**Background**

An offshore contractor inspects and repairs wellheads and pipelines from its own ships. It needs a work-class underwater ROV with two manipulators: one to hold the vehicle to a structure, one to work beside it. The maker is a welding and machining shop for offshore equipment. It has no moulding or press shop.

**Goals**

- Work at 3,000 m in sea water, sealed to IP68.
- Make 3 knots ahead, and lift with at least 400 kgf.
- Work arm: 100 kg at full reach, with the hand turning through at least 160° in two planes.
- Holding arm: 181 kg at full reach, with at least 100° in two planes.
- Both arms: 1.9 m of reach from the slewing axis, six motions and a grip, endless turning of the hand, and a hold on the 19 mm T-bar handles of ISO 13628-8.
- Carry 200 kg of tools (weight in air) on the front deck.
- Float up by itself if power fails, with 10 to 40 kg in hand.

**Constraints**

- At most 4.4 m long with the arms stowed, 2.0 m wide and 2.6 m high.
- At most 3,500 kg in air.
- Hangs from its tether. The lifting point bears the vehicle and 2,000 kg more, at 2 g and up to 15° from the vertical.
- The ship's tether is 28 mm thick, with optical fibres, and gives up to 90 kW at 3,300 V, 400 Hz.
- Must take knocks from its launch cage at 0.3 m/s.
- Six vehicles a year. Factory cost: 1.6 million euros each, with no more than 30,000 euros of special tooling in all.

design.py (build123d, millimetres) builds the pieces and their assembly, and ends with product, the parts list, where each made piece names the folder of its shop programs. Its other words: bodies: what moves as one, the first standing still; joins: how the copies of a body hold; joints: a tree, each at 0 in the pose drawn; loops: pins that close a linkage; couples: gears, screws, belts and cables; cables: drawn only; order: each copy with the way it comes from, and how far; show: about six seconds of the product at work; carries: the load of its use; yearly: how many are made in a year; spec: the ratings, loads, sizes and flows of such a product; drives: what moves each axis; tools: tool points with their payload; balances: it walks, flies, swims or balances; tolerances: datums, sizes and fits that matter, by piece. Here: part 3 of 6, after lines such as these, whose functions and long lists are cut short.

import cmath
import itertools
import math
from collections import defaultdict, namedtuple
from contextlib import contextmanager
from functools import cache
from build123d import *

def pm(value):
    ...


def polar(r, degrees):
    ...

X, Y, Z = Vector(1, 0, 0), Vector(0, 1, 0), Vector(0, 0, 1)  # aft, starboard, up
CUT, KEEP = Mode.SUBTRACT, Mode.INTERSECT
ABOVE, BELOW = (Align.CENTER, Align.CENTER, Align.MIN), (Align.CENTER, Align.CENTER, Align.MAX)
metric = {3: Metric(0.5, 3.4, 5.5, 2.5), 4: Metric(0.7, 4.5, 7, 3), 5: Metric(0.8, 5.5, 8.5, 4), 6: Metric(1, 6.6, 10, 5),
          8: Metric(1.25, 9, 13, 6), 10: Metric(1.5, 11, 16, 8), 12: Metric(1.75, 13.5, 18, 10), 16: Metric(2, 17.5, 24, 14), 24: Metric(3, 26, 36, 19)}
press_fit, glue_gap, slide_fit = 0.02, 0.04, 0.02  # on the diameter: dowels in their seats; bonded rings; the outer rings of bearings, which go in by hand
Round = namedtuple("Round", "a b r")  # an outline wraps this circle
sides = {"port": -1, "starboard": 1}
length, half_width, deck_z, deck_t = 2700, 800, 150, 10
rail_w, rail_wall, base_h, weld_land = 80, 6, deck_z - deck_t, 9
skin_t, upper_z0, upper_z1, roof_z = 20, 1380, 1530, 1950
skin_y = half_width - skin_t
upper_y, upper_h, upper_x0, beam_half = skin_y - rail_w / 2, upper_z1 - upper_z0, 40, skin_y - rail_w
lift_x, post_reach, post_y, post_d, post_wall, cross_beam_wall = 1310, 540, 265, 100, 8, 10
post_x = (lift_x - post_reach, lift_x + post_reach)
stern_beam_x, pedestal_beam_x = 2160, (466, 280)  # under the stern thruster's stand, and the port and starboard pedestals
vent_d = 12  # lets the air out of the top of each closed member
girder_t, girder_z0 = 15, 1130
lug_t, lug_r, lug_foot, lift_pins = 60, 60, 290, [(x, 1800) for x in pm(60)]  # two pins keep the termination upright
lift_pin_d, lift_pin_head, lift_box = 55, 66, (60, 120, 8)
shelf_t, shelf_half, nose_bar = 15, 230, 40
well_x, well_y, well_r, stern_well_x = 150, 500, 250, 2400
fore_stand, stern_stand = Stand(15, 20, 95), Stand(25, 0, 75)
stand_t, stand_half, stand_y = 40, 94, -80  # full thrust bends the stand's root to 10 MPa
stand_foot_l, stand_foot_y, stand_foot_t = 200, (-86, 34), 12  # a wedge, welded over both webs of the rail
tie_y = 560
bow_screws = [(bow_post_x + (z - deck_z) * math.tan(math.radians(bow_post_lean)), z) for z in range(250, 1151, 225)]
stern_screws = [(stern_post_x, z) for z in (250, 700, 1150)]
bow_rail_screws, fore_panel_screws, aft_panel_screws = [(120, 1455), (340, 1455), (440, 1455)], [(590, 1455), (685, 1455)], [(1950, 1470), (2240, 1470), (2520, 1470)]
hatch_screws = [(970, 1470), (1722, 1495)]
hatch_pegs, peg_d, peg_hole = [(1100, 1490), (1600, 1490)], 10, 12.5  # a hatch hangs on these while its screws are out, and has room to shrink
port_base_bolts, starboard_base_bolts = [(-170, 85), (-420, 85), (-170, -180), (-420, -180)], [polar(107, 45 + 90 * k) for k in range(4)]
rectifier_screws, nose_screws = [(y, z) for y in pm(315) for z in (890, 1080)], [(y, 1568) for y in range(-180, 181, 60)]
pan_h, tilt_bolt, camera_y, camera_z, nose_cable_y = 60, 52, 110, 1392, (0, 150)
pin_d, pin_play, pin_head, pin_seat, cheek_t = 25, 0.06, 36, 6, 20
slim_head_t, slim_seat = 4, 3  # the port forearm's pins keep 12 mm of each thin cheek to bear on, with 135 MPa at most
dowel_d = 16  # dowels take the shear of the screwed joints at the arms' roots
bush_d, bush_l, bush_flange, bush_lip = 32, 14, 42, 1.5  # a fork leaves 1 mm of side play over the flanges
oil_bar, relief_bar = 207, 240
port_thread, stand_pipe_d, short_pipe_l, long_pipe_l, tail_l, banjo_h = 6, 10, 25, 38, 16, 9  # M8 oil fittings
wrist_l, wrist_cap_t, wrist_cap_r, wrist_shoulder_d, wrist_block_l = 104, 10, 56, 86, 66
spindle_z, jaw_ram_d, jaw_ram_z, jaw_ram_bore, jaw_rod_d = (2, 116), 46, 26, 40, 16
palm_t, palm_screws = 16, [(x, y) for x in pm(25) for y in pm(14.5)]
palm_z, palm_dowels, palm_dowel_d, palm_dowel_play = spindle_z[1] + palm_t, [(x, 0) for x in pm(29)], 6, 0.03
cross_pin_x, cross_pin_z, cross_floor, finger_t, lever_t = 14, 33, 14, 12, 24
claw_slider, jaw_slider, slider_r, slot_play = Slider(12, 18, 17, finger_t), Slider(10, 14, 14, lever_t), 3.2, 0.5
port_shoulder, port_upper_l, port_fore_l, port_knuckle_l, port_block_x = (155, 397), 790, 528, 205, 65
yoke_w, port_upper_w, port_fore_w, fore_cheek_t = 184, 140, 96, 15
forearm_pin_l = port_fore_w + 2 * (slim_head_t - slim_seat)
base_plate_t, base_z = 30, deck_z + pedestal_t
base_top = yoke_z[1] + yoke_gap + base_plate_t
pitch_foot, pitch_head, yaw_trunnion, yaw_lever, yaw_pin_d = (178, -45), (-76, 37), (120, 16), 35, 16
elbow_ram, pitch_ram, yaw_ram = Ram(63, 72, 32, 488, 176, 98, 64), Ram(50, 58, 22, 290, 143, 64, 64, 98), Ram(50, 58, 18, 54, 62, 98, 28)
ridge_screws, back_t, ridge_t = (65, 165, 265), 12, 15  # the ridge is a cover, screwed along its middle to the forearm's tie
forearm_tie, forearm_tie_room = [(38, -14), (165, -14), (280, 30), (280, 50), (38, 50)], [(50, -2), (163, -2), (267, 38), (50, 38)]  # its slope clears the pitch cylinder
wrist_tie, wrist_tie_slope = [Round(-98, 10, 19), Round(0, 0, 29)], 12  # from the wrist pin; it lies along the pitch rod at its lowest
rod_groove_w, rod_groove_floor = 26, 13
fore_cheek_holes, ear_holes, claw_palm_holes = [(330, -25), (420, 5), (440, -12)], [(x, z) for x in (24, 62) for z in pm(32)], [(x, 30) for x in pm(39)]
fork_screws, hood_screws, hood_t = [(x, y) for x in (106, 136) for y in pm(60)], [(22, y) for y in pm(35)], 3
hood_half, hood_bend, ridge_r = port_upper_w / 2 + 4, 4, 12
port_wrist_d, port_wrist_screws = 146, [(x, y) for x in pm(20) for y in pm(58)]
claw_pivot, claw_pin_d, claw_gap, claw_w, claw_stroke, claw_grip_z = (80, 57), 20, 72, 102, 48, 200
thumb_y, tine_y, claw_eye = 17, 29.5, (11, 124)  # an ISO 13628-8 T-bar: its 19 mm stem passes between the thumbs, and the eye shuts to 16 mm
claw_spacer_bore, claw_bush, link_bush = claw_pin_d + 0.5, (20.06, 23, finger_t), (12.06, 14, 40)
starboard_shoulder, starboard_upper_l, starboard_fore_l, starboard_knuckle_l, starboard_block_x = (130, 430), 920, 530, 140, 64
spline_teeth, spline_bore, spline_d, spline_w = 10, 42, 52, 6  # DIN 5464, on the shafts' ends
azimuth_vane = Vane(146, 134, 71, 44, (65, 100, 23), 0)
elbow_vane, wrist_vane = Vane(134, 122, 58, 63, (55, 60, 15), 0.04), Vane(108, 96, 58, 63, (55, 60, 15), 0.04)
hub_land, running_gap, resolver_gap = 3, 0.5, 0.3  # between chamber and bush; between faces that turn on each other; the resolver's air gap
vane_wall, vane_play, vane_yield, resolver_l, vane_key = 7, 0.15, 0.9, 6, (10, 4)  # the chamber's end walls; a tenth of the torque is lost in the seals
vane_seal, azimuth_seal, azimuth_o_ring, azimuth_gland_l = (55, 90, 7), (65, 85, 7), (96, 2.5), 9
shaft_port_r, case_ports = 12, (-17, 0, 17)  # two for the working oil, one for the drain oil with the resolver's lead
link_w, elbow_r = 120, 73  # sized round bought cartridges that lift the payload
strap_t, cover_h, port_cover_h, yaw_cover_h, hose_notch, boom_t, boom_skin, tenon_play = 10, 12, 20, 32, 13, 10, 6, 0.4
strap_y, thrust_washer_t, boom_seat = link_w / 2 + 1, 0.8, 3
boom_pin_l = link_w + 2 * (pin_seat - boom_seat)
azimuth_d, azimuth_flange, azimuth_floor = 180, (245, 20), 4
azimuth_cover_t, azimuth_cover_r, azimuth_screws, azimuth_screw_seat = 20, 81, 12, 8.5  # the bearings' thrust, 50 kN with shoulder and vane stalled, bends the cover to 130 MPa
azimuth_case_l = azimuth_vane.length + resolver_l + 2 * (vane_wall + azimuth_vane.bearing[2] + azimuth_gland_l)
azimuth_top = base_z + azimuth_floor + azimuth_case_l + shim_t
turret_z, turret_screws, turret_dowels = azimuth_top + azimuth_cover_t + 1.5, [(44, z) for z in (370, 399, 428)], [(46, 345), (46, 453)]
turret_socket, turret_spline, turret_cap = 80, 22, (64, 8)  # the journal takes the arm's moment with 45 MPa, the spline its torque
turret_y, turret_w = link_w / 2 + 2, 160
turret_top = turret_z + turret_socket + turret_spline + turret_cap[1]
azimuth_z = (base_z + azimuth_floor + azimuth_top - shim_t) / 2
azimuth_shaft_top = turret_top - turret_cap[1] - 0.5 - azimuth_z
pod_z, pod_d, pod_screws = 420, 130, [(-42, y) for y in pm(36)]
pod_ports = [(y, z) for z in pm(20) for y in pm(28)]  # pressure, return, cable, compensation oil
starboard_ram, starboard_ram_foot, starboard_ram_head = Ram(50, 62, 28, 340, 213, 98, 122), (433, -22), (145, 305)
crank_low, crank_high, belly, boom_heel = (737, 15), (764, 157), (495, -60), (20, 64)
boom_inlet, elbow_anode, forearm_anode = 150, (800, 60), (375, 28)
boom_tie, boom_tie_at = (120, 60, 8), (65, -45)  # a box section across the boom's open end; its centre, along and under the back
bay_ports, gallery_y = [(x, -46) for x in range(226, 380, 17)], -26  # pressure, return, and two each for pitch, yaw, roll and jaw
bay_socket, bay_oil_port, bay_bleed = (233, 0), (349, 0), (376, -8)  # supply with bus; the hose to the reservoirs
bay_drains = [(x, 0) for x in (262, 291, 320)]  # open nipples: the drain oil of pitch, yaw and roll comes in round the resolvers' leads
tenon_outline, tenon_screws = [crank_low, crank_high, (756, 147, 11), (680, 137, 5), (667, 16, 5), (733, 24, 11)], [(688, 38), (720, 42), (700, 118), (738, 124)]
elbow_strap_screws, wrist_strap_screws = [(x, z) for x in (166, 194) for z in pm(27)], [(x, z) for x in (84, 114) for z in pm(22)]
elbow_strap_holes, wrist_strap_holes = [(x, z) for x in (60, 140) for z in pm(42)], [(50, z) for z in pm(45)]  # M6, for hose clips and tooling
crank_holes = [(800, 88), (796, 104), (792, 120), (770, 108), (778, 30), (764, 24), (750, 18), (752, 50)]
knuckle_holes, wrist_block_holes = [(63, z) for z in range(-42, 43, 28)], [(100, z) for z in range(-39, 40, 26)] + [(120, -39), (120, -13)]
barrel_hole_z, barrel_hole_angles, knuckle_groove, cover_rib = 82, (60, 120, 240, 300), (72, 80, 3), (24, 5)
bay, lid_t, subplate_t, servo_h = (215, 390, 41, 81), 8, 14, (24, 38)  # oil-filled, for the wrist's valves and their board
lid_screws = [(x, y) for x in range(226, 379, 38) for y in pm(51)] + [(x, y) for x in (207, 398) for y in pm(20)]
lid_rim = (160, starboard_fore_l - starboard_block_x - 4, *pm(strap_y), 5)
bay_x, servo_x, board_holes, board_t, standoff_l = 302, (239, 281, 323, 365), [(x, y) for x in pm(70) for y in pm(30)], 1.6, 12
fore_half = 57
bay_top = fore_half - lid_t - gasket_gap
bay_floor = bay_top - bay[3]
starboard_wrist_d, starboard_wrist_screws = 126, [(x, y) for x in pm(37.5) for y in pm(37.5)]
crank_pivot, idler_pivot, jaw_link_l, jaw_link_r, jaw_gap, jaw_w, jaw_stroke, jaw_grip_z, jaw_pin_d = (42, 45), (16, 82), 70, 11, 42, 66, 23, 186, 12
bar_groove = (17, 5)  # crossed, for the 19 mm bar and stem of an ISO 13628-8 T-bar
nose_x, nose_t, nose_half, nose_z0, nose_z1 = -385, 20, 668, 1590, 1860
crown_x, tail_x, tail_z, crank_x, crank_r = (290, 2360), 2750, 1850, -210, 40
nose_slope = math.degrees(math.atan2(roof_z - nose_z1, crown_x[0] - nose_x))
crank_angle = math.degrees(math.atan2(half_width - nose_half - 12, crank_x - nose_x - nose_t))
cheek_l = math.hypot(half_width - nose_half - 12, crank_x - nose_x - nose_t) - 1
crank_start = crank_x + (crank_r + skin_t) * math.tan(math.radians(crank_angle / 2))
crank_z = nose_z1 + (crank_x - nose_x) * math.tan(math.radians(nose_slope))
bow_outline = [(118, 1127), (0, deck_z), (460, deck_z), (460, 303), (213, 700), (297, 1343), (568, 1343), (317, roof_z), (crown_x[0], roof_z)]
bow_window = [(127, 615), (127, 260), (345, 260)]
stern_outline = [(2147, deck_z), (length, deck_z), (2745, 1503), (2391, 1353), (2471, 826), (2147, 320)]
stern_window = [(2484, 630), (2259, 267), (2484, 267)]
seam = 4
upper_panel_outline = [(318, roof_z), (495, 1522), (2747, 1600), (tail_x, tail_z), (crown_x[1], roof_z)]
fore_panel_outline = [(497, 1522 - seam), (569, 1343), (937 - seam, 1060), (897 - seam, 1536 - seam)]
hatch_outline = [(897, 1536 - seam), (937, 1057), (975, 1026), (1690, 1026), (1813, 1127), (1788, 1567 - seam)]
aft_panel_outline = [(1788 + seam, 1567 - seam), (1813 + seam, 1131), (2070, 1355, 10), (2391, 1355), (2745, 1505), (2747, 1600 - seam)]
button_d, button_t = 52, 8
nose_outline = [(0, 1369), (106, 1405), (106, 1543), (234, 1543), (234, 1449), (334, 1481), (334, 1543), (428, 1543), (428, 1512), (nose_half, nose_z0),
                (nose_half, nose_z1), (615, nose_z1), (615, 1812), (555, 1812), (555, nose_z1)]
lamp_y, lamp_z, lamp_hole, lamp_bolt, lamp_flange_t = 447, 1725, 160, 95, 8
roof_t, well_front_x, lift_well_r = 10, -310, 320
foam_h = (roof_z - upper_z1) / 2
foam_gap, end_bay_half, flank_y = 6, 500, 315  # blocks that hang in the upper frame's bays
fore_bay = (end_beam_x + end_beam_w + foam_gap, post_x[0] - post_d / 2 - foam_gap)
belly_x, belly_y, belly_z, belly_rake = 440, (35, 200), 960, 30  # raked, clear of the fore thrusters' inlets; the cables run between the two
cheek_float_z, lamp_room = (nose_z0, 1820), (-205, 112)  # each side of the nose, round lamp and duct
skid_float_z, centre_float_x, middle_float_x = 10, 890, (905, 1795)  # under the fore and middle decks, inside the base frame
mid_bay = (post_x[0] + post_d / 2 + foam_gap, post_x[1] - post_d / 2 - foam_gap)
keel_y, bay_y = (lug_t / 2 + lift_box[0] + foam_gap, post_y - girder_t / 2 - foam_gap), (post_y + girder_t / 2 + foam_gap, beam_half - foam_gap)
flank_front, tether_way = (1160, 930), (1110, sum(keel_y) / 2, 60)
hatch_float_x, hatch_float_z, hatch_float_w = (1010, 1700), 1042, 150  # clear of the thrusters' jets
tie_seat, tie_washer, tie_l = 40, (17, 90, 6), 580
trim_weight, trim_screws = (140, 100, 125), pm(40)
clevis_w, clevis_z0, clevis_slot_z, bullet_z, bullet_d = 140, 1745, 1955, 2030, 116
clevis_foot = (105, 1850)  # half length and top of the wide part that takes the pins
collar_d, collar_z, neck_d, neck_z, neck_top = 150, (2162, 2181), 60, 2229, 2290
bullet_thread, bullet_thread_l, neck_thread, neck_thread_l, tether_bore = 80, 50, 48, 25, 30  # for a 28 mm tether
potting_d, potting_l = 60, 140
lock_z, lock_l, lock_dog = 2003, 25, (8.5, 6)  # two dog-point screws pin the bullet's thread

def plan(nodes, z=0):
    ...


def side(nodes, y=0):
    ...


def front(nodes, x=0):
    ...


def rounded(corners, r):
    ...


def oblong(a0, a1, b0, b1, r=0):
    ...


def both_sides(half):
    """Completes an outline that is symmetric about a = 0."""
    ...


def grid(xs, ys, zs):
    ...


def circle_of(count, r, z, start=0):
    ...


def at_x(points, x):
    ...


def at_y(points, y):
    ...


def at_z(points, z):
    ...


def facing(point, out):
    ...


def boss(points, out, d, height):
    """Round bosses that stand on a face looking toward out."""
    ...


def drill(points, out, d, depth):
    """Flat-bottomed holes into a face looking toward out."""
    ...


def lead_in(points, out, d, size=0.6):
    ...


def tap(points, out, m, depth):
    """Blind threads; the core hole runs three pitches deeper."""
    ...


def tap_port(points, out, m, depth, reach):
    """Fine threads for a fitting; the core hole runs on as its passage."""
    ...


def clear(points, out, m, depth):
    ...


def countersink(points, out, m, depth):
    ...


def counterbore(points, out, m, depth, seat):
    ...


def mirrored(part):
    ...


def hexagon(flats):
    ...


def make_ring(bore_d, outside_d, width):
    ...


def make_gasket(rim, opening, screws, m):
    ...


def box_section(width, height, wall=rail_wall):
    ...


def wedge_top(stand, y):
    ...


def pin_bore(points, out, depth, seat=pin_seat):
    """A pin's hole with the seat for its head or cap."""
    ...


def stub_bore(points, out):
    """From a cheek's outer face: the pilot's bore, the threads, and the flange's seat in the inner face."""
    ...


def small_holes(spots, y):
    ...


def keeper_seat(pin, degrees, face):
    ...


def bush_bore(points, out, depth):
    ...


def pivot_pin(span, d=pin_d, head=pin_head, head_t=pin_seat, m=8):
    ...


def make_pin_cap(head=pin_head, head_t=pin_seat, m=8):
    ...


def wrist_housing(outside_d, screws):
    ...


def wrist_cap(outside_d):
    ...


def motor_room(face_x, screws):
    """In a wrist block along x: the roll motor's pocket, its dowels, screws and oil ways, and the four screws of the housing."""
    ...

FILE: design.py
def make_forearm_tie():
    half, top = port_fore_w / 2 - fore_cheek_t, forearm_tie[-1][1]
    with BuildPart() as tie:
        extrude(side(forearm_tie), half, both=True)
        extrude(side(rounded(forearm_tie_room, 11)), half, both=True, mode=CUT)
        drill(grid(ridge_screws, 0, top), Z, 6, 30)
        drill([(sum(ridge_screws[:2]) / 2, 0, top)], Z, vent_d, top - forearm_tie[0][1])  # floods the tie
    return tie.part


def make_wrist_tie():
    """Closes the forearm's neck round the wrist pin; the pitch rod sinks into its groove."""
    with BuildPart() as tie:
        extrude(side(wrist_tie), port_fore_w / 2 - fore_cheek_t, both=True)
        drill([(0, port_fore_w / 2, 0)], Y, bush_d, port_fore_w)
        extrude(front(oblong(*pm(rod_groove_w / 2), rod_groove_floor, rod_groove_floor + rod_groove_w)), port_fore_l, both=True, mode=CUT)
    return tie.part


def make_forearm_ridge():
    with BuildPart() as ridge:
        extrude(front(both_sides([(port_fore_w / 2, 60), (port_fore_w / 2, 60 + ridge_t, ridge_r)]), 12), 352)
        counterbore(grid(ridge_screws, 0, 60 + ridge_t), Z, 6, ridge_t, 10)
    return ridge.part


@cache
def make_left_knuckle_ear():
    face = port_upper_w / 2
    edge = face - cheek_t
    with BuildPart() as ear:
        extrude(side([(150, edge), (150, 22), (85, 22, 11), (85, -22, 11), (150, -22), (150, -edge), (50, -edge), Round(0, 0, 40), Round(*pitch_head, 27), (-30, edge, 30)], edge), cheek_t)
        pin_bore(at_y([(0, 0), pitch_head], face), Y, cheek_t)
        keeper_seat((0, 0), 0, face)
        small_holes(ear_holes, face)
        for s in pm(1):
            tap([(x, y, s * edge) for x, y in fork_screws if y > 0], s * Z, 8, 17)
    return ear.part


def make_right_knuckle_ear():
    return mirrored(make_left_knuckle_ear())


def yaw_fork(s, start):
    half = port_upper_w / 2
    with BuildPart() as fork:
        extrude(plan([(start, half), (start, -half), (160, -half, 20), Round(port_knuckle_l, 0, 50), (160, half, 20)], s * (half - cheek_t / 2)), cheek_t / 2, both=True)
        stub_bore(at_z([yaw_trunnion, (port_knuckle_l, 0)], s * half), s * Z)
        counterbore(at_z(fork_screws, s * half), s * Z, 8, cheek_t, 9)
        if s > 0:
            drill(at_z(hood_screws, half), Z, 6, cheek_t)
    return fork.part


def make_front_yaw_fork():
    return yaw_fork(1, 8)


def make_rear_yaw_fork():
    return yaw_fork(-1, 93)


def make_wrist_hood():
    half, top, bend = hood_half, port_upper_w / 2, hood_bend
    with BuildPart() as hood:
        extrude(front(both_sides([(half + hood_t, -100), (half + hood_t, top + hood_t, bend + hood_t)]), -165), 200)
        extrude(front(both_sides([(half, -100), (half, top, bend)]), -165), 200, mode=CUT)
        extrude(side([(35, 80), (35, 50), (-40, 25), (-105, -62, 6), (-165, -58, 6), (-165, 80)]), port_upper_w, both=True, mode=KEEP)  # cheeks no deeper than the hood is wide
        clear(at_z(hood_screws, top + hood_t), Z, 6, hood_t)
    return hood.part


def make_port_wrist_block():
    half = port_fore_w / 2
    with BuildPart() as block:
        boss([(port_block_x, 0, 0)], X, port_wrist_d, wrist_block_l)
        extrude(plan([(port_block_x, 50), Round(0, yaw_lever, 15), Round(0, 0, 28), (30, -36, 11), (port_block_x, -36)]), half, both=True)
        extrude(side(oblong(-40, port_block_x, -15, 15)), port_wrist_d, both=True, mode=CUT)
        for s in pm(1):
            bush_bore([(0, 0, s * half)], s * Z, half)
        drill([(0, yaw_lever, half)], Z, yaw_pin_d - press_fit, port_fore_w)
        motor_room(port_block_x + wrist_block_l, port_wrist_screws)
    return block.part


def make_port_wrist_housing():
    return wrist_housing(port_wrist_d, port_wrist_screws)


def make_port_wrist_cap():
    return wrist_cap(port_wrist_d)


def palm_holes(cross_pin_d):
    drill([(0, 0, 0)], Z, jaw_rod_d + 2, palm_t)
    drill(grid(pm(cross_pin_x), claw_w / 2, cross_pin_z), Y, cross_pin_d + 3, claw_w)  # the crosshead's pins go in here
    counterbore(at_z(palm_screws, 0), Z, 6, palm_t, 7)
    drill(at_z(palm_dowels, 0), Z, palm_dowel_d + palm_dowel_play, palm_t)


def slot_place(pivot):
    """On the crosshead's pin, with x toward the lever's pivot and z along the pin."""
    return Plane((cross_pin_x, 0, cross_pin_z), (pivot[0] - cross_pin_x, 0, pivot[1] - cross_pin_z), Y).location


def slot_run(pivot):
    return math.dist(pivot, (cross_pin_x, cross_pin_z)) - pivot[0] + cross_pin_x


def slider_slot(pivot, slider):
    end = slider.length / 2 + slot_play
    return slot_place(pivot) * plan(oblong(-end, slot_run(pivot) + end, *pm(slider.width / 2 + 0.05), slider_r))


def slider_block(slider):
    with BuildPart() as block:
        extrude(plan(oblong(*pm(slider.length / 2), *pm(slider.width / 2), slider_r)), slider.thickness / 2, both=True)
        Cylinder(slider.pin / 2 + 0.05, slider.thickness, mode=CUT)
    return block.part


def make_claw_slider():
    return slider_block(claw_slider)


def make_jaw_slider():
    return slider_block(jaw_slider)


def make_port_palm():
    with BuildPart() as palm:
        extrude(side(both_sides([(60, -palm_t), (60, 6, 15), Round(*claw_pivot, 27), (40, 92, 30)])), claw_w / 2, both=True)
        extrude(front(oblong(*pm(claw_gap / 2), 0, 100)), 120, both=True, mode=CUT)
        drill(grid(pm(claw_pivot[0]), claw_w / 2, claw_pivot[1]), Y, claw_pin_d - press_fit, claw_w)
        palm_holes(claw_slider.pin)
        for y in pm(claw_w / 2):
            small_holes(claw_palm_holes, y)
    return palm.part


def make_claw_crosshead():
    tongue, reach = [y - finger_t / 2 - 0.5 for y in (thumb_y, tine_y)]
    with BuildPart() as head:
        extrude(side(both_sides([(11, 1), (13, 10, 12), (26, 22, 6), (26, cross_pin_z + 14, 10)])), tongue, both=True)
        boss([(cross_pin_x, -reach, cross_pin_z)], Y, 20, 2 * reach)
        drill(grid(pm(cross_pin_x), reach, cross_pin_z), Y, claw_slider.pin - press_fit, 2 * reach)
        tap([(0, 0, 1)], -Z, 12, 15)
        drill([(0, 0, 1)], -Z, 12 - metric[12].pitch, cross_pin_z + 14)
    return head.part


def make_claw_finger():
    deep, eye_z = claw_eye
    with BuildPart() as finger:
        extrude(side([Round(6, 40, 8), Round(12, 23, 8), Round(*claw_pivot, 20), (44, 100, 30), (44, 170, 60), (22, 222, 50), (-40, 250, 4), (-47, 238, 4), (0, 210, 30),
                      (0, eye_z + deep, 4), (deep, eye_z, 3.5), (0, eye_z - deep, 4)]), finger_t / 2, both=True)
        extrude(slider_slot(claw_pivot, claw_slider), finger_t, both=True, mode=CUT)
        drill(at_y([claw_pivot], finger_t / 2), Y, claw_bush[1], finger_t)
    return finger.part


def make_inner_claw_spacer():
    return make_ring(claw_spacer_bore, 28, 2 * tine_y - finger_t - 0.4)


def make_outer_claw_spacer():
    return make_ring(claw_spacer_bore, 28, (claw_gap - finger_t) / 2 - thumb_y - 0.4)


def make_thumb_spacer():
    return make_ring(claw_spacer_bore, 28, 2 * thumb_y - finger_t - 0.4)


def make_slider_spacer():
    return make_ring(claw_slider.pin + 0.2, 18, (claw_gap - finger_t) / 2 - thumb_y - 0.4)


def make_base_pin():
    return pivot_pin(base_top - base_z)


def make_yoke_pin():
    return pivot_pin(yoke_w)


def make_arm_pin():
    return pivot_pin(port_upper_w)


def make_forearm_pin():
    return pivot_pin(forearm_pin_l, head_t=slim_head_t, m=6)

def make_forearm_pin_cap():
    return make_pin_cap(head_t=slim_head_t, m=6)


def make_port_yaw_barrel():
    with BuildPart() as barrel:
        boss([(-56, 0, 0)], X, yaw_ram.outside, 92)
        Cylinder(19, yaw_ram.foot)
        drill([(24, 0, 0)], X, yaw_ram.bore, yaw_ram.stroke + 12)
        drill([(36, 0, 0)], X, yaw_ram.rod + 0.1, 12)
        for s in pm(1):
            drill([(0, 0, s * yaw_ram.foot / 2)], s * Z, pin_d, bush_l)
    return barrel.part


def make_port_yaw_rod():
    back = -50 - yaw_ram.closed
    with BuildPart() as rod:
        boss([(back, 0, 0)], X, yaw_ram.bore - 0.1, 12)
        boss([(back, 0, 0)], X, yaw_ram.rod, -back)
        Cylinder(15, yaw_ram.head)
        Cylinder(yaw_pin_d / 2 + 0.03, yaw_ram.head, mode=CUT)
    return rod.part


def keyway_r(vane):
    return vane.outside / 2 + vane_key[1] + 0.3


def vane_seat(vane, place):
    """Bore and keyway for a vane actuator along z of place; the keyway points along x."""
    for s in pm(1):
        lead_in([(place * Pos(0, 0, s * link_w / 2)).position], s * place.z_axis.direction, vane.outside)
    extrude(place * plan(oblong(0, keyway_r(vane), *pm(vane_key[0] / 2))), link_w / 2, both=True, mode=CUT)
    with Locations(place):
        Cylinder(vane.outside / 2, link_w, mode=CUT)


def spline_outline(play=0):
    half = (spline_w - play) / 2
    root, tip = math.sqrt((spline_bore / 2) ** 2 - half ** 2) - 0.5, (spline_d - play) / 2
    corners = [complex(*p) * cmath.rect(1, 2 * math.pi * k / spline_teeth) for k in range(spline_teeth) for p in ((root, -half), (tip, -half), (tip, half), (root, half))]
    return [(c.real, c.imag) for c in corners]


def hub_ends(vane):
    """From the middle of an actuator to the shoulders of its bearings. At the azimuth the resolver lies between them, elsewhere beyond the upper one."""
    if vane is azimuth_vane:
        return pm((vane.length + resolver_l) / 2 + vane_wall)
    return [z - resolver_l / 2 - running_gap for z in pm(vane.length / 2 + hub_land)]


def resolver_z(vane):
    return hub_ends(vane)[1] + (-running_gap - resolver_l if vane is azimuth_vane else vane.bearing[2] + running_gap)


def vane_torque(vane):
    """Less the seals' share, and the bearings' friction under the greatest side load."""
    per_mm = oil_bar / 10 * vane.length
    return per_mm * (vane_yield * (vane.chamber ** 2 - vane.hub ** 2) / 8 - vane.friction * (vane.chamber + vane.hub) * vane.bearing[0] / 4) / 1000


def shaft_ports():
    return circle_of(3, shaft_port_r, 0.5 - strap_y - strap_t)


def azimuth_ports():
    return grid(1 - azimuth_vane.outside / 2, 0, case_ports)


def resolver(vane):
    seat, mouth = (vane.hub, vane.bearing[1]) if vane is azimuth_vane else vane_seal[:2]
    return seat + glue_gap, mouth - 6 - glue_gap, resolver_l


def make_resolver_stator(vane):
    bore_d, outside_d, width = resolver(vane)
    return make_ring(bore_d + 0.32 * (outside_d - bore_d) + 2 * resolver_gap, outside_d, width)


def make_vane_case(vane):
    """Bearings, resolver and shaft seals lie in its ends, in its own drain oil; the key is outside them. Each seat's floor is relieved under the ring that turns."""
    r, (low, high), stator_seat = vane.outside / 2, hub_ends(vane), resolver(vane)[1] + glue_gap
    end, mouth, depth = (azimuth_case_l / 2, vane.bearing[1], azimuth_case_l / 2 - high) if vane is azimuth_vane else (link_w / 2, *vane_seal[1:])
    with BuildPart() as case:
        Cylinder(r - vane_play / 2, 2 * end)
        extrude(plan(oblong(r - 2, r + vane_key[1], *pm(vane_key[0] / 2 - 0.02))), end, both=True)
        Cylinder(vane.hub / 2 + 0.1, 2 * end, mode=CUT)
        drill([(0, 0, end)], Z, stator_seat, end - resolver_z(vane))
        drill([(0, 0, resolver_z(vane))], Z, stator_seat - 10, running_gap)
        for s in pm(1):
            drill([(0, 0, s * end)], s * Z, mouth + slide_fit, depth)
            lead_in([(0, 0, s * end)], s * Z, mouth + slide_fit)
        if vane is azimuth_vane:
            drill([(0, 0, low)], -Z, stator_seat, 2 * running_gap)
            extrude(plan(oblong(-r, 1 - r, *pm(20))), high, both=True, mode=CUT)
            drill(azimuth_ports(), -X, 8, port_thread + 1)
        else:
            drill([(0, 0, end)], Z, vane.bearing[1], end - high)
            drill([(0, 0, -end)], -Z, vane.bearing[1], end + low)
    return case.part


def make_vane_shaft(vane):
    journal, (low, high), end_play = vane.bearing[0], hub_ends(vane), 0 if vane is azimuth_vane else running_gap
    with BuildPart() as shaft:
        boss([(0, 0, low + end_play)], Z, vane.hub, high - low - 2 * end_play)
        if vane is azimuth_vane:
            Cylinder(journal / 2, azimuth_case_l)
            boss([(0, 0, 0)], Z, journal - 0.04, turret_z + turret_socket - azimuth_z)
            extrude(plan(spline_outline(0.06)), azimuth_shaft_top)
            drill([(0, 0, azimuth_shaft_top)], Z, 12, 30)
        else:
            Cylinder(journal / 2, 2 * strap_y)
            extrude(plan(spline_outline(0.06)), strap_y + strap_t - 0.5, both=True)
            drill(shaft_ports(), -Z, 8, port_thread + 1)
    return shaft.part


def make_azimuth_gland():
    """Bears on a tapered roller bearing's outer ring, and holds the shaft seal."""
    r, floor, seat, top = azimuth_vane.bearing[1] / 2 - 0.03, azimuth_o_ring[0] / 2, azimuth_seal[1] / 2, azimuth_gland_l
    with BuildPart() as gland:
        revolve(side([(seat - 2, 0), (r - 0.6, 0), (r, 0.6), (r, 3), (floor, 3), (floor, 6.4), (r, 6.4), (r, top), (seat + 0.6, top), (seat, top - 0.6),
                      (seat, top - azimuth_seal[2]), (seat - 2, top - azimuth_seal[2])]), Axis.Z)
    return gland.part


def make_azimuth_housing():
    seat, r, floor, opening = azimuth_vane.outside / 2, azimuth_d / 2, base_z + azimuth_floor, azimuth_seal[1] / 2 - 2
    with BuildPart() as housing:
        revolve(side([(opening, base_z), (azimuth_flange[0] / 2, base_z), (azimuth_flange[0] / 2, base_z + azimuth_flange[1]), (r, base_z + azimuth_flange[1]), (r, azimuth_top),
                      (seat + 0.6, azimuth_top), (seat, azimuth_top - 0.6), (seat, floor), (opening, floor)]), Axis.Z)
        extrude(plan(oblong(0, keyway_r(azimuth_vane), *pm(vane_key[0] / 2)), base_z), azimuth_top - base_z, mode=CUT)
        clear(at_z(starboard_base_bolts, base_z + azimuth_flange[1]), Z, 16, azimuth_flange[1])
        drill([(-r, 0, azimuth_z + z) for z in case_ports], -X, stand_pipe_d + 2, r - seat + 2)
        tap(azimuth_cover_screws(azimuth_top), Z, 8, 21)
    return housing.part


def azimuth_cover_screws(z):
    return circle_of(azimuth_screws, azimuth_cover_r, z, 180 / azimuth_screws)


def make_azimuth_cover():
    with BuildPart() as cover:
        revolve(side([(42, 0), (azimuth_d / 2, 0), (azimuth_d / 2, azimuth_cover_t - 1), (azimuth_d / 2 - 1, azimuth_cover_t), (33, azimuth_cover_t), (33, 2), (42, 2)]), Axis.Z)
        counterbore(azimuth_cover_screws(azimuth_cover_t), Z, 8, azimuth_cover_t, azimuth_screw_seat)
    return cover.part


def make_turret_block(splined=True):
    with BuildPart() as block:
        extrude(side([(-55, turret_z), (61, turret_z), (61, 472), (20, 472), (20, turret_top), (-55, turret_top)]), turret_y, both=True)
        drill([(0, 0, turret_z)], -Z, azimuth_vane.bearing[0], turret_socket)
        drill([(0, 0, turret_z)], -Z, spline_bore, turret_top - turret_z)
        drill([(0, 0, turret_top - turret_cap[1])], -Z, turret_cap[0] + 2, 100)
        if splined:
            extrude(plan(spline_outline(), turret_z), turret_top - turret_z, mode=CUT)
        tap(at_z(pod_screws, turret_top), Z, 8, 16)
        drill(at_y(turret_dowels, turret_y), Y, dowel_d - press_fit, 2 * turret_y)
        for s in pm(1):
            tap(at_y(turret_screws, s * turret_y), s * Y, 12, 26)
    return block.part


def make_turret_cap():
    with BuildPart() as cap:
        Cylinder(turret_cap[0] / 2, turret_cap[1], align=BELOW)
        countersink([(0, 0, 0)], Z, 12, turret_cap[1])
    return cap.part


@cache
def make_left_turret_cheek():
    face = turret_w / 2
    with BuildPart() as cheek:
        extrude(side([(21, turret_z + 1, 8), (95, turret_z + 1, 15), Round(*starboard_ram_head, 32), Round(*starboard_shoulder, 46), (21, 474, 12)], turret_y), face - turret_y)
        pin_bore(at_y([starboard_shoulder, starboard_ram_head], face), Y, face - turret_y)
        countersink(at_y(turret_screws, face), Y, 12, face - turret_y)
        drill(at_y(turret_dowels, face), Y, dowel_d, face - turret_y)
    return cheek.part


def make_right_turret_cheek():
    return mirrored(make_left_turret_cheek())


@cache
def make_left_boom_plate():
    face = link_w / 2
    with BuildPart() as plate:
        extrude(side([Round(0, 0, 58), (270, -36, 200), belly, crank_low, crank_high, boom_heel], face - boom_t), boom_t)
        extrude(side(rounded([(590, -8), (660, 14), (652, 42), (582, 20)], 6.5), face - 1.5), 2, mode=CUT)
        bush_bore([(0, face, 0)], Y, boom_t)
        pin_bore(at_y([starboard_ram_foot], face), Y, boom_t, boom_seat)
        countersink(at_y(tenon_screws, face), Y, 10, boom_t)
        drill([(645, face, 24)], Y, 10, boom_t)  # floods the boom
    return plate.part


def make_right_boom_plate():
    return mirrored(make_left_boom_plate())


def boom_strip(start, end, slotted=False):
    with BuildPart() as strip:
        extrude(plan(oblong(2, math.dist(start, end) - 9, *pm(link_w / 2 - boom_t))), boom_skin)
        if slotted:
            extrude(plan([Round(boom_inlet - 15, 0, 20), Round(boom_inlet + 35, 0, 20)]), boom_skin, mode=CUT)
        else:
            drill([(20, 0, boom_skin)], Z, 8, boom_skin)
    return strip.part


def make_boom_back():
    return boom_strip(boom_heel, crank_high, True)


def make_boom_belly():
    return boom_strip(belly, crank_low)


def make_boom_tie():
    with BuildPart() as tie:
        extrude(Plane.XZ * box_section(*boom_tie), link_w / 2 - boom_t, both=True)
        drill([(0, 0, boom_tie[1] / 2)], Z, vent_d, boom_tie[1])  # floods the tie
    return tie.part


def make_elbow_housing():
    tenon_y = (link_w - tenon_play) / 2 - boom_t
    with BuildPart() as housing:
        extrude(side([crank_low, (800, -22, 60), (856, -42, 15), Round(starboard_upper_l, 0, elbow_r), (902, 75, 15), crank_high]), link_w / 2, both=True)
        extrude(side(tenon_outline), tenon_y, both=True)
        vane_seat(elbow_vane, Plane((starboard_upper_l, 0, 0), -X, Y).location)
        for s in pm(1):
            extrude(side([(660, 5), (674, 5), (690, 150), (660, 150)], s * tenon_y), 1, both=True, mode=CUT)  # leads the tenon into the boom
            tap(at_y(tenon_screws, s * tenon_y), s * Y, 10, 18)
            small_holes(crank_holes, s * link_w / 2)
        small_holes([elbow_anode], -link_w / 2)
    return housing.part


def strap(r, reach, half, screws, holes, splined):
    """Takes the spline of an actuator's shaft to the next link."""
    with BuildPart() as plate:
        extrude(plan([Round(0, 0, r), (reach, -half, 4), (reach, half, 4)]), strap_t)
        drill([(0, 0, strap_t)], Z, spline_bore, strap_t)
        if splined:
            extrude(plan(spline_outline()), strap_t, mode=CUT)
        countersink(at_z(screws, strap_t), Z, 10, strap_t)
        drill(at_z(cover_screws(screws), strap_t), Z, 4, strap_t)
        drill(at_z(holes, strap_t), Z, 6, strap_t)
    return plate.part


def cover_screws(screws):
    return [(-32, 0), (screws[0][0] + 8, 0)]


def notch_x(screws):
    return cover_screws(screws)[1][0] - 36


def strap_cover(screws, height=cover_h):
    """Shields the shaft's end. Over the ports it is deeper, with a notch for the hoses; the deepest stands on a wider step."""
    (x0, _), (x1, _) = cover_screws(screws)
    with BuildPart() as cover:
        extrude(plan([Round(x0 + 20, 0, 30), Round(x1 - 18, 0, 28)]), height)
        if height == yaw_cover_h:
            extrude(plan([Round(0, 0, 50), Round(x1 - 18, 0, 34)]), height - cover_h)
        extrude(plan(oblong(x0 + 9, x1 - 9, -21, 21, 16)), height - 3, mode=CUT)
        if height > cover_h:
            extrude(Pos(notch_x(screws), 0) * plan(oblong(*pm(hose_notch / 2), 0, 60)), hose_notch, mode=CUT)
        else:
            extrude(plan(oblong(x0 + 8, x1 - 8, *pm(cover_rib[0] / 2), 8), height), cover_rib[1])
        counterbore(at_z(cover_screws(screws), height), Z, 4, height, height - cover_h / 2)
    return cover.part


def make_elbow_strap(splined=True):
    return strap(elbow_r, 210, fore_half, elbow_strap_screws, elbow_strap_holes, splined)


def make_wrist_strap(splined=True):
    return strap(link_w / 2, 129, 52, wrist_strap_screws, wrist_strap_holes, splined)


def make_elbow_thrust_washer():
    return make_ring(elbow_vane.bearing[0] + 0.6, elbow_vane.outside + 12, thrust_washer_t)


def make_wrist_thrust_washer():
    return make_ring(wrist_vane.bearing[0] + 0.6, wrist_vane.outside + 12, thrust_washer_t)


def make_elbow_strap_cover():
    return strap_cover(elbow_strap_screws)


def make_wrist_strap_cover():
    return strap_cover(wrist_strap_screws)


def make_yaw_cover():
    return strap_cover(wrist_strap_screws, yaw_cover_h)


def make_elbow_port_cover():
    return strap_cover(elbow_strap_screws, port_cover_h)


def make_pitch_port_cover():
    return strap_cover(wrist_strap_screws, port_cover_h)


def make_forearm_body():
    end, top = starboard_fore_l - starboard_block_x, bay_top
    with BuildPart() as body:
        extrude(side([(102, -1), (102, 6), (157, top), (end, top), (end, -fore_half), (190, -fore_half)]), strap_y, both=True)
        extrude(plan(oblong(bay[0], bay[1], *pm(bay[2]), 11), bay_floor), bay[3], mode=CUT)
        tap(at_z(lid_screws, top), Z, 4, 10)
        for spots, m in (([bay_socket], 16), ([*bay_drains, bay_oil_port], 12), ([bay_bleed], 8)):
            tap_port(at_y(spots, -strap_y), -Y, m, 14, strap_y - bay[2])
        tap_port(at_y(bay_ports, -strap_y), -Y, 8, port_thread + 2, strap_y + gallery_y)
        drill([(x, gallery_y, bay_floor) for x, _ in bay_ports], Z, 8, bay_floor - bay_ports[0][1] + 4)
        small_holes([forearm_anode], -strap_y)
        tap(grid(servo_x, pm(14), bay_floor), Z, 5, 9)
        for s in pm(1):
            tap(at_y(elbow_strap_screws + [(starboard_fore_l - x, z) for x, z in wrist_strap_screws], s * strap_y), s * Y, 10, 18)
    return body.part


def make_forearm_lid():
    with BuildPart() as lid:
        extrude(plan(oblong(*lid_rim)), lid_t)
        countersink(at_z(lid_screws, lid_t), Z, 4, lid_t)
        tap([(bay_x + x, y, 0) for x, y in board_holes], -Z, 3, 5)
    return lid.part


def make_forearm_gasket():
    return make_gasket(oblong(*lid_rim), oblong(bay[0], bay[1], *pm(bay[2]), 11), lid_screws, 4)


def make_wrist_knuckle():
    r, middle = link_w / 2, starboard_knuckle_l / 2
    with BuildPart() as knuckle:
        extrude(side([Round(0, 0, r), (middle, -r), (middle, r)]), r, both=True)
        extrude(plan([Round(starboard_knuckle_l, 0, r), (middle, r), (middle, -r)]), r, both=True)
        vane_seat(wrist_vane, Plane((0, 0, 0), X, Y).location)
        vane_seat(wrist_vane, Plane((starboard_knuckle_l, 0, 0), -X, Z).location)
        for y in pm(r):
            extrude(side(oblong(*knuckle_groove[:2], *pm(r)), y), knuckle_groove[2], both=True, mode=CUT)
            small_holes(knuckle_holes, y)
    return knuckle.part


def make_starboard_wrist_block():
    with BuildPart() as block:
        extrude(front(oblong(*pm(link_w / 2), *pm(strap_y), 8), starboard_block_x), wrist_block_l)
        motor_room(starboard_block_x + wrist_block_l, starboard_wrist_screws)
        small_holes(wrist_block_holes, link_w / 2)
        for s in pm(1):
            tap(at_z(wrist_strap_screws, s * strap_y), s * Z, 10, 18)
    return block.part


def make_starboard_wrist_housing():
    with BuildPart() as housing:
        add(wrist_housing(starboard_wrist_d, starboard_wrist_screws))
        for angle in barrel_hole_angles:
            tap([(*polar(starboard_wrist_d / 2, angle), barrel_hole_z)], X.rotate(Axis.Z, angle), 5, 6)
    return housing.part


def make_starboard_wrist_cap():
    return wrist_cap(starboard_wrist_d)


def make_starboard_palm():
    with BuildPart() as palm:
        extrude(side(both_sides([(46, -palm_t), Round(*crank_pivot, 13), Round(*idler_pivot, 12)])), jaw_w / 2, both=True)
        extrude(front(oblong(*pm(jaw_gap / 2), 0, 100)), 60, both=True, mode=CUT)
        drill([(s * x, jaw_w / 2, z) for x, z in (crank_pivot, idler_pivot) for s in pm(1)], Y, jaw_pin_d - press_fit, jaw_w)
        palm_holes(jaw_slider.pin)
    return palm.part


def link_ends(pivot):
    return [pivot, (pivot[0], pivot[1] + jaw_link_l)]


def jaw_link(pivot, lever):
    with BuildPart() as link:
        extrude(side([Round(*p, jaw_link_r) for p in link_ends(pivot)]), jaw_gap / 2 - 0.3, both=True)
        if lever:
            inner = pivot[0] - jaw_link_r
            extrude(side([(-1, 41, 7), (11, 14, 9), (24, 19, 15), Round(*pivot, jaw_link_r), (pivot[0], pivot[1] + 30), (inner, pivot[1] + 30), (inner, pivot[1] + 10, 7)]), lever_t / 2, both=True)
            extrude(slider_slot(pivot, jaw_slider), lever_t / 2, both=True, mode=CUT)
        drill(at_y(link_ends(pivot), jaw_gap / 2), Y, link_bush[1], jaw_gap)
    return link.part


def make_jaw_crank():
    return jaw_link(crank_pivot, True)


def make_jaw_idler():
    return jaw_link(idler_pivot, False)


def make_jaw():
    with BuildPart() as jaw:
        extrude(side([(0.2, 140), (0.2, 205), (12, 205, 3), (32, 163, 20), (52, 136, 11), (66, 130, 2), (66, 121, 2), (52, 103, 8), (32, 103, 8)]), jaw_w / 2, both=True)
        extrude(front(both_sides([(jaw_w / 2, 100), (jaw_w / 2, 172), (12, 205)])), 70, mode=KEEP)
        extrude(front(oblong(*pm(jaw_gap / 2), 80, 174, 9)), 70, mode=CUT)
        half, deep = bar_groove[0] / 2, bar_groove[1] + 0.2
        extrude(front(oblong(*pm(jaw_w), jaw_grip_z - half, jaw_grip_z + half)), deep, mode=CUT)
        extrude(front(oblong(*pm(half), jaw_grip_z, 210)), deep, mode=CUT)
        drill([(x, jaw_w / 2, z + jaw_link_l) for x, z in (crank_pivot, idler_pivot)], Y, jaw_pin_d - press_fit, jaw_w)
    return jaw.part


def make_valve_pod():
    with BuildPart() as pod:
        boss([(20, 0, pod_z)], -X, pod_d, 150)
        chamfer(pod.edges().filter_by(GeomType.CIRCLE), 4)
        boss([(-130, y, pod_z + z) for y, z in pod_ports], -X, 24, 20)
        extrude(side(oblong(-57, 20, turret_z, turret_top)), pod_d, both=True, mode=CUT)
        counterbore(at_z(pod_screws, turret_top + 100), Z, 8, 100, 72)
    return pod.part


def make_servo_valve():
    with BuildPart() as valve:
        Box(40, 40, servo_h[0], align=ABOVE)
        Box(32, 16, servo_h[1], align=ABOVE)
        clear(grid(0, pm(14), servo_h[0]), Z, 5, servo_h[0])
    return valve.part


def make_subplate():
    """Its ten ports lie on the galleries in the bay's floor; the valves' screws clamp it."""
    with BuildPart() as plate:
        extrude(plan(oblong(bay[0] + 1, bay[1] - 1, 1 - bay[2], 24, 11)), subplate_t)
        clear(grid(servo_x, pm(14), subplate_t), Z, 5, subplate_t)
        drill([(x, gallery_y, 0) for x, _ in bay_ports], -Z, 5, subplate_t / 2)
    return plate.part


def make_boom_pin():
    return pivot_pin(boom_pin_l)


def make_turret_pin():
    return pivot_pin(turret_w)


@cache
def make_starboard_bow_plate():
    start, centre_y = crank_start, skin_y - crank_r
    crank = Axis((start, centre_y, 0), Z)
    with BuildPart() as plate:
        extrude(side([*bow_outline, (start + 10, crank_z + 4), (start, crank_z), (start, nose_z0), (start + 10, nose_z0 - 40)], skin_y), skin_t)
        revolve(front(oblong(skin_y, half_width, nose_z0, crank_z), start), crank, crank_angle)
        tip = 2 * start - crank_x - cheek_l
        extrude(side([(start, nose_z0), (start, crank_z), (tip, nose_z1 + 2), (tip, nose_z0)], skin_y).rotate(crank, crank_angle), skin_t)
        extrude(side(rounded(bow_window, 3), skin_y), skin_t, mode=CUT)
        tap(at_y(bow_screws + bow_rail_screws, skin_y), -Y, 6, 14)
    return plate.part


def make_port_bow_plate():
    return mirrored(make_starboard_bow_plate())


def make_starboard_stern_plate():
    with BuildPart() as plate:
        extrude(side(stern_outline, skin_y), skin_t)
        extrude(side(rounded(stern_window, 3), skin_y), skin_t, mode=CUT)
        tap(at_y(stern_screws, skin_y), -Y, 8, 12)
    return plate.part


def make_port_stern_plate():
    return mirrored(make_starboard_stern_plate())


def make_upper_panel():
    with BuildPart() as panel:
        extrude(side(upper_panel_outline), skin_t)
    return panel.part


def make_starboard_fore_panel():
    with BuildPart() as panel:
        extrude(side(fore_panel_outline, skin_y), skin_t)
        tap(at_y(fore_panel_screws, skin_y), -Y, 6, 14)
    return panel.part


def make_port_fore_panel():
    return mirrored(make_starboard_fore_panel())


def make_starboard_hatch():
    with BuildPart() as panel:
        extrude(side(hatch_outline, skin_y), skin_t)
        drill(at_y(hatch_screws, half_width), Y, button_d + 2 * seam, button_t)
        clear(at_y(hatch_screws, half_width), Y, 8, skin_t)
        drill(at_y(hatch_pegs, skin_y), -Y, peg_hole, 15)
    return panel.part


def make_port_hatch():
    return mirrored(make_starboard_hatch())


def make_hatch_button():
    with BuildPart() as button:
        Cylinder(button_d / 2, button_t, align=BELOW)
        countersink([(0, 0, 0)], Z, 6, button_t)
    return button.part


def make_starboard_aft_panel():
    with BuildPart() as panel:
        extrude(side(aft_panel_outline, skin_y), skin_t)
        tap(at_y(aft_panel_screws, skin_y), -Y, 6, 14)
    return panel.part


def make_port_aft_panel():
    return mirrored(make_starboard_aft_panel())


def lamp_screws(y, x):
    return [(x, y + a, lamp_z + b) for a, b, _ in circle_of(3, lamp_bolt, 0, 90)]


def make_nose_plate():
    with BuildPart() as plate:
        extrude(front(both_sides(nose_outline)), nose_t)
        drill(grid(0, pm(lamp_y), lamp_z), -X, lamp_hole, nose_t)
        tap(at_x(nose_screws, nose_t), X, 6, 14)
        tap(lamp_screws(-lamp_y, nose_t) + lamp_screws(lamp_y, nose_t), X, 6, 14)
    return plate.part


def make_nose_roof():
    """Built flat, with x = 0 at the crown."""
    def run(x):
        return (x - crown_x[0]) / math.cos(math.radians(nose_slope))

    with BuildPart() as roof:
        half = [(skin_y - 1.5, -2), (skin_y - 1.5, run(crank_x + 22)), (nose_half - 13, run(nose_x + nose_t + 1))]
        extrude(plan([(x, y) for y, x in both_sides(half)], -roof_t), roof_t)
        for s in pm(1):
            mouth = [(well_front_x + 110, well_y + well_r), (well_front_x, well_y + 150), (well_front_x, well_y - 90), (well_front_x + 190, well_y - well_r)]
            extrude(plan([Round(run(well_x), s * well_y, well_r), *[(run(x), s * y, 30) for x, y in mouth]], -roof_t), roof_t, mode=CUT)
    return roof.part


def float_block(x0, x1, tie_x, wells):
    with BuildPart() as block:
        extrude(plan(oblong(x0, x1, *pm(skin_y))), foam_h)
        drill([(lift_x, 0, foam_h)], Z, 2 * lift_well_r, foam_h)
        drill(at_z(wells, foam_h), Z, 2 * well_r, foam_h)
        drill(grid(tie_x, pm(tie_y), foam_h), Z, 30, foam_h)
        drill(grid(tie_x, pm(tie_y), foam_h), Z, tie_washer[1] + 4, tie_seat)
    return block.part


def make_fore_float():
    return float_block(crown_x[0], lift_x, post_x[0], grid(well_x, pm(well_y), 0))


def make_aft_float():
    with BuildPart() as block:
        add(float_block(lift_x, crown_x[1], post_x[1], [(stern_well_x, 0)]))
        extrude(plan(oblong(stern_beam_x - rail_w / 2, stern_well_x, *pm(stand_foot_l / 2 + 2 * foam_gap), 15)), foam_h, mode=CUT)  # for the stand
    return block.part


def make_stern_float():
    with BuildPart() as block:
        extrude(side([(crown_x[1], upper_z1), (tail_x, upper_z1), (tail_x, tail_z), (crown_x[1], roof_z)]), (skin_y - well_r) / 2)
    return block.part


def make_nose_float():
    x0, top = nose_x + nose_t + nose_bar + 15, roof_z - roof_t / math.cos(math.radians(nose_slope))
    with BuildPart() as block:
        extrude(side([(x0, upper_z1 + shelf_t), (crown_x[0], upper_z1 + shelf_t), (crown_x[0], top), (x0, top - (crown_x[0] - x0) * math.tan(math.radians(nose_slope)))]), shelf_half)
    return block.part


def make_well_float():
    with BuildPart() as block:
        boss([(lift_x, 0, -foam_h / 2)], Z, 2 * lift_well_r - 2, foam_h)
        extrude(plan(oblong(0, length, -half_width, lug_t / 2 + foam_gap)), foam_h, both=True, mode=CUT)
        drill([(*tether_way[:2], foam_h / 2)], Z, tether_way[2], foam_h)
    return block.part


def make_keel_float():
    with BuildPart() as block:
        extrude(plan(oblong(*mid_bay, *keel_y)), (upper_z1 - girder_z0) / 2)
        drill([(*tether_way[:2], 0)], -Z, tether_way[2], foam_h)
    return block.part


def bay_block(corners, z0=upper_z0, z1=upper_z1):
    with BuildPart() as block:
        extrude(plan(corners, z0), z1 - z0)
    return block.part


def make_side_float():
    return bay_block(oblong(*mid_bay, *bay_y))


def make_flank_float():
    """Cut back clear of the fore thruster's jet."""
    return bay_block([(flank_front[0], flank_y), (mid_bay[1], flank_y), (mid_bay[1], bay_y[1]), (flank_front[1], bay_y[1])], *pm((upper_z0 - girder_z0) / 2))


def make_fore_bay_float():
    """Notched for the cables to the nose."""
    low, high = nose_cable_y[0] - 45, nose_cable_y[1] + 45
    return bay_block([*oblong(*fore_bay, *pm(end_bay_half)), (fore_bay[0], high), (belly_x - 20, high, 15), (belly_x - 20, low, 15), (fore_bay[0], low)])


def make_belly_float():
    with BuildPart() as block:
        heel = belly_x + (upper_z0 - belly_z) * math.tan(math.radians(belly_rake))
        extrude(side([(belly_x, upper_z0), (heel, belly_z), (fore_bay[1], belly_z), (fore_bay[1], upper_z0)]), (belly_y[1] - belly_y[0]) / 2, both=True)
    return block.part


def make_cheek_float():
    x0, (lamp_back, lamp_half), y1 = nose_x + nose_t + foam_gap, lamp_room, skin_y - foam_gap
    return bay_block([(x0, shelf_half), (-40, shelf_half), (-145, 330, 100), (-145, 560, 100), (-40, 680, 100), (30, 700), (30, y1), (crank_x + 25, y1), (x0, nose_half - 25),
                      (x0, lamp_y + lamp_half), (lamp_back, lamp_y + lamp_half, 60), (lamp_back, lamp_y - lamp_half, 60), (x0, lamp_y - lamp_half)], *pm((cheek_float_z[1] - cheek_float_z[0]) / 2))


def skid_block(hand, k):
    """Fills the k-th bay between a side rail and its stringer."""
    beams, s = (rail_w / 2, pedestal_beam_x[hand == "starboard"], post_x[0]), sides[hand]
    edge = rail_w / 2 + foam_gap
    return bay_block(oblong(beams[k] + edge, beams[k + 1] - edge, s * (post_y + edge), s * (half_width - rail_w - foam_gap)), skid_float_z, base_h)


def make_port_bow_float():
    return skid_block("port", 0)


def make_port_skid_float():
    return skid_block("port", 1)


def make_starboard_bow_float():
    return skid_block("starboard", 0)


def make_starboard_skid_float():
    return skid_block("starboard", 1)


def make_centre_float():
    return bay_block(oblong(rail_w + foam_gap, centre_float_x, *pm(post_y - rail_w / 2 - foam_gap)), skid_float_z, base_h)


def make_middle_float():
    """Lies between the rows of trim lead."""
    return bay_block(oblong(*middle_float_x, *pm(post_y - rail_w / 2 - trim_weight[1] - foam_gap)), skid_float_z, base_h)


def make_aft_bay_float():
    return bay_block(oblong(post_x[1] + post_d / 2 + foam_gap, stern_beam_x - rail_w / 2 - foam_gap, *pm(end_bay_half)))


def make_quarter_float():
    return bay_block(oblong(stern_beam_x + rail_w / 2 + foam_gap, length, *pm((end_bay_half - well_r) / 2)))


def make_hatch_float():
    with BuildPart() as block:
        extrude(plan(oblong(*hatch_float_x, *pm(rail_w / 2))), hatch_float_w / 2, both=True)
    return block.part


def make_float_washer():
    return make_ring(*tie_washer)

def make_lift_clevis():
    floor, foot_r = bullet_z - bullet_thread_l - 10, clevis_foot[0] + 25
    with BuildPart() as clevis:
        revolve(side([(0, clevis_z0), (foot_r, clevis_z0), (foot_r, 1880), (90, 1880), (bullet_d / 2, bullet_z), (bullet_thread / 2, bullet_z), (bullet_thread / 2, floor),
                      (tether_bore / 2, floor), (tether_bore / 2, clevis_slot_z - 5), (0, clevis_slot_z - 5)]), Axis.Z)
        extrude(side(both_sides([(clevis_foot[0], clevis_z0), clevis_foot, (clevis_w / 2, clevis_foot[1]), (clevis_w / 2, bullet_z)])), clevis_w / 2, both=True, mode=KEEP)
        extrude(front(oblong(*pm(lug_t / 2 + 1), clevis_z0 - 20, clevis_slot_z, 11)), 2 * clevis_w, both=True, mode=CUT)
        for s in pm(1):
            drill(at_y(lift_pins, s * clevis_w / 2), s * Y, lift_pin_d, clevis_w / 2)
            drill(at_y(lift_pins, s * clevis_w / 2), s * Y, lift_pin_head + 1, pin_seat)
            drill([(0, s * clevis_w / 2, lock_z)], s * Y, 12, (clevis_w - bullet_thread) / 2 + 5)
    return clevis.part


def make_lift_bullet():
    """The tether's armour is potted in the taper, which its pull draws tighter."""
    tip, r, floor = bullet_z - bullet_thread_l, bullet_thread / 2, neck_z - neck_thread_l - 6
    with BuildPart() as bullet:
        revolve(side([(potting_d / 2, tip), (r - 2.5, tip), (r, tip + 2.5), (r, bullet_z - 7), (r - 2.5, bullet_z - 7), (r - 2.5, bullet_z), (bullet_d / 2, bullet_z),
                      (bullet_d / 2, collar_z[0]), (collar_d / 2, collar_z[0]), (collar_d / 2, collar_z[1]), (neck_d / 2 + 4, neck_z), (neck_thread / 2, neck_z),
                      (neck_thread / 2, floor), (tether_bore / 2, floor), (tether_bore / 2, tip + potting_l)]), Axis.Z)
        for s in pm(1):
            drill([(0, s * r, lock_z)], s * Y, lock_dog[0] + 0.1, lock_dog[1] - 0.5)
    return bullet.part


def make_tether_neck():
    tip, r = neck_z - neck_thread_l, neck_thread / 2
    with BuildPart() as neck:
        revolve(side([(tether_bore / 2, tip), (r - 1.5, tip), (r, tip + 1.5), (r, neck_z - 5), (r - 1.5, neck_z - 5), (r - 1.5, neck_z), (neck_d / 2, neck_z),
                      (neck_d / 2, neck_top - 2), (neck_d / 2 - 2, neck_top), (tether_bore / 2 + 5, neck_top), (tether_bore / 2, neck_top - 20)]), Axis.Z)
    return neck.part


def make_lift_pin():
    return pivot_pin(clevis_w, lift_pin_d, lift_pin_head)


def make_lift_pin_cap():
    return make_pin_cap(lift_pin_head)


def make_lock_screw():
    with BuildPart() as screw:
        boss([(0, 0, 0)], -Z, 12, lock_l - lock_dog[1])
        boss([(0, 0, 0)], -Z, lock_dog[0], lock_l)
        extrude(plan(hexagon(6), -5), 5, mode=CUT)
    return screw.part


def make_lamp():
    with BuildPart() as lamp:
        revolve(side([(0, -18), (50, -22), (56, -22), (60, -10), (72, -10), (72, -14), (80, -14), (80, 0), (106, 0), (106, -lamp_flange_t), (86, -lamp_flange_t), (86, -40), (55, -70), (55, -120),
                      (12, -120), (12, -140), (0, -140)]), Axis.Z)
        clear(circle_of(3, lamp_bolt, 0, 90), Z, 6, lamp_flange_t)
    return lamp.part


def make_rod(m, rod_l):
    with BuildPart() as rod:
        Cylinder(m / 2, rod_l, align=BELOW)
    return rod.part


places, bodies = defaultdict(list), defaultdict(list, frame=[])
joins, joints, loops, couples, drives, cables, tools, benches = [], [], [], [], [], [], [], [[]]


class Site:
    """A frame of reference on one body. What is put there is listed with its body, its joins and its step of the order."""

    def __init__(self, body, place=Location()):
        self.body, self.place = body, place

    def at(self, place=Location(), body=None):
        return Site(body or self.body, self.place * place)

    def point(self, p=(0, 0, 0)):
        return [round(v, 4) for v in (self.place * Pos(*p)).position]

    def way(self, v):
        return [round(c, 6) for c in (self.place * Pos(*v)).position - self.place.position]

    def copy(self, piece, place=Location(), **joined):
        places[piece].append(self.place * place)
        name = f"{piece}-{len(places[piece])}"
        bodies[self.body].append(name)
        for how, others in joined.items():
            joins.extend([name, other, how] for other in ([others] if isinstance(others, str) else others))
        return name

    def step(self, names, way=Z, travel=300):
        """way: where it comes from, or a list of moves from its place outward."""
        moves = {"path": [self.way(move) for move in way]} if isinstance(way, list) else {"from": self.way(way), "travel": travel}
        benches[-1].append({"put": names, **(moves if benches[-1] else {})})
        return names

    def put(self, piece, place=Location(), way=Z, travel=300, **joined):
        return self.step([self.copy(piece, place, **joined)], way, travel)[0]

    def fit(self, piece, points, out, travel=40, before=(), **joined):
        """Screws, pins and plugs, which come in along their own axis. before: the moves that bring them there, counted outward."""
        if (shank := piece.replace("x", " ").split()[-1]).isdigit():
            travel = int(shank) + 10
        return self.step([self.copy(piece, facing(p, out), **joined) for p in points], [out * travel, *before] if before else out, travel)

    @contextmanager
    def bench(self, name, way=Z, travel=300):
        """A group that is built aside, and then comes in from way."""
        benches.append([])
        yield
        steps = benches.pop()
        benches[-1].append({"group": name, "steps": steps})
        self.step(["@" + name], way, travel)

    def joint(self, name, on, axis, span=None, kind="hinge", at=(0, 0, 0), **more):
        joints.append({"name": name, "type": kind, "on": on.body, "moves": self.body, "at": self.point(at), "axis": self.way(axis), **({"range": list(span)} if span else {}), **more})

    def bearing(self, name, turning, place, way, shaft):
        """The inner ring is pressed on; the outer one slides into its seat."""
        self.step([self.copy(f"{name} outer ring", place), self.at(body=turning.body).copy(f"{name} inner ring", place, press=shaft)], way)

    def via(self, point, way):
        return [self.body, self.point(point), self.way(Vector(way).normalized())]


def drive(joint, by, rated, peak, speed, brake=True):
    drives.append({"joint": joint, "by": by, "rated": round(rated), "peak": round(peak), "speed": speed, "brake": brake})


def cable(d, *through, finish="black rubber"):
    cables.append({"d": d, "finish": finish, "through": list(through)})


hull = Site("frame")


# Where each lift thruster's foot lies, with y away from its well; s = -1 where the stand is turned over.
lift_mounts = {**{hand: (Pos(well_x, s * upper_y, upper_z1) * Rot(0, 0, 90 - 90 * s), fore_stand, s) for hand, s in sides.items()},
               "stern": (Pos(stern_beam_x, 0, upper_z1) * Rot(0, 0, 90), stern_stand, 1)}


def stand_root(stand):
    return Pos(0, stand_y, wedge_top(stand, stand_y)) * Rot(-stand.lean, 0, 0)
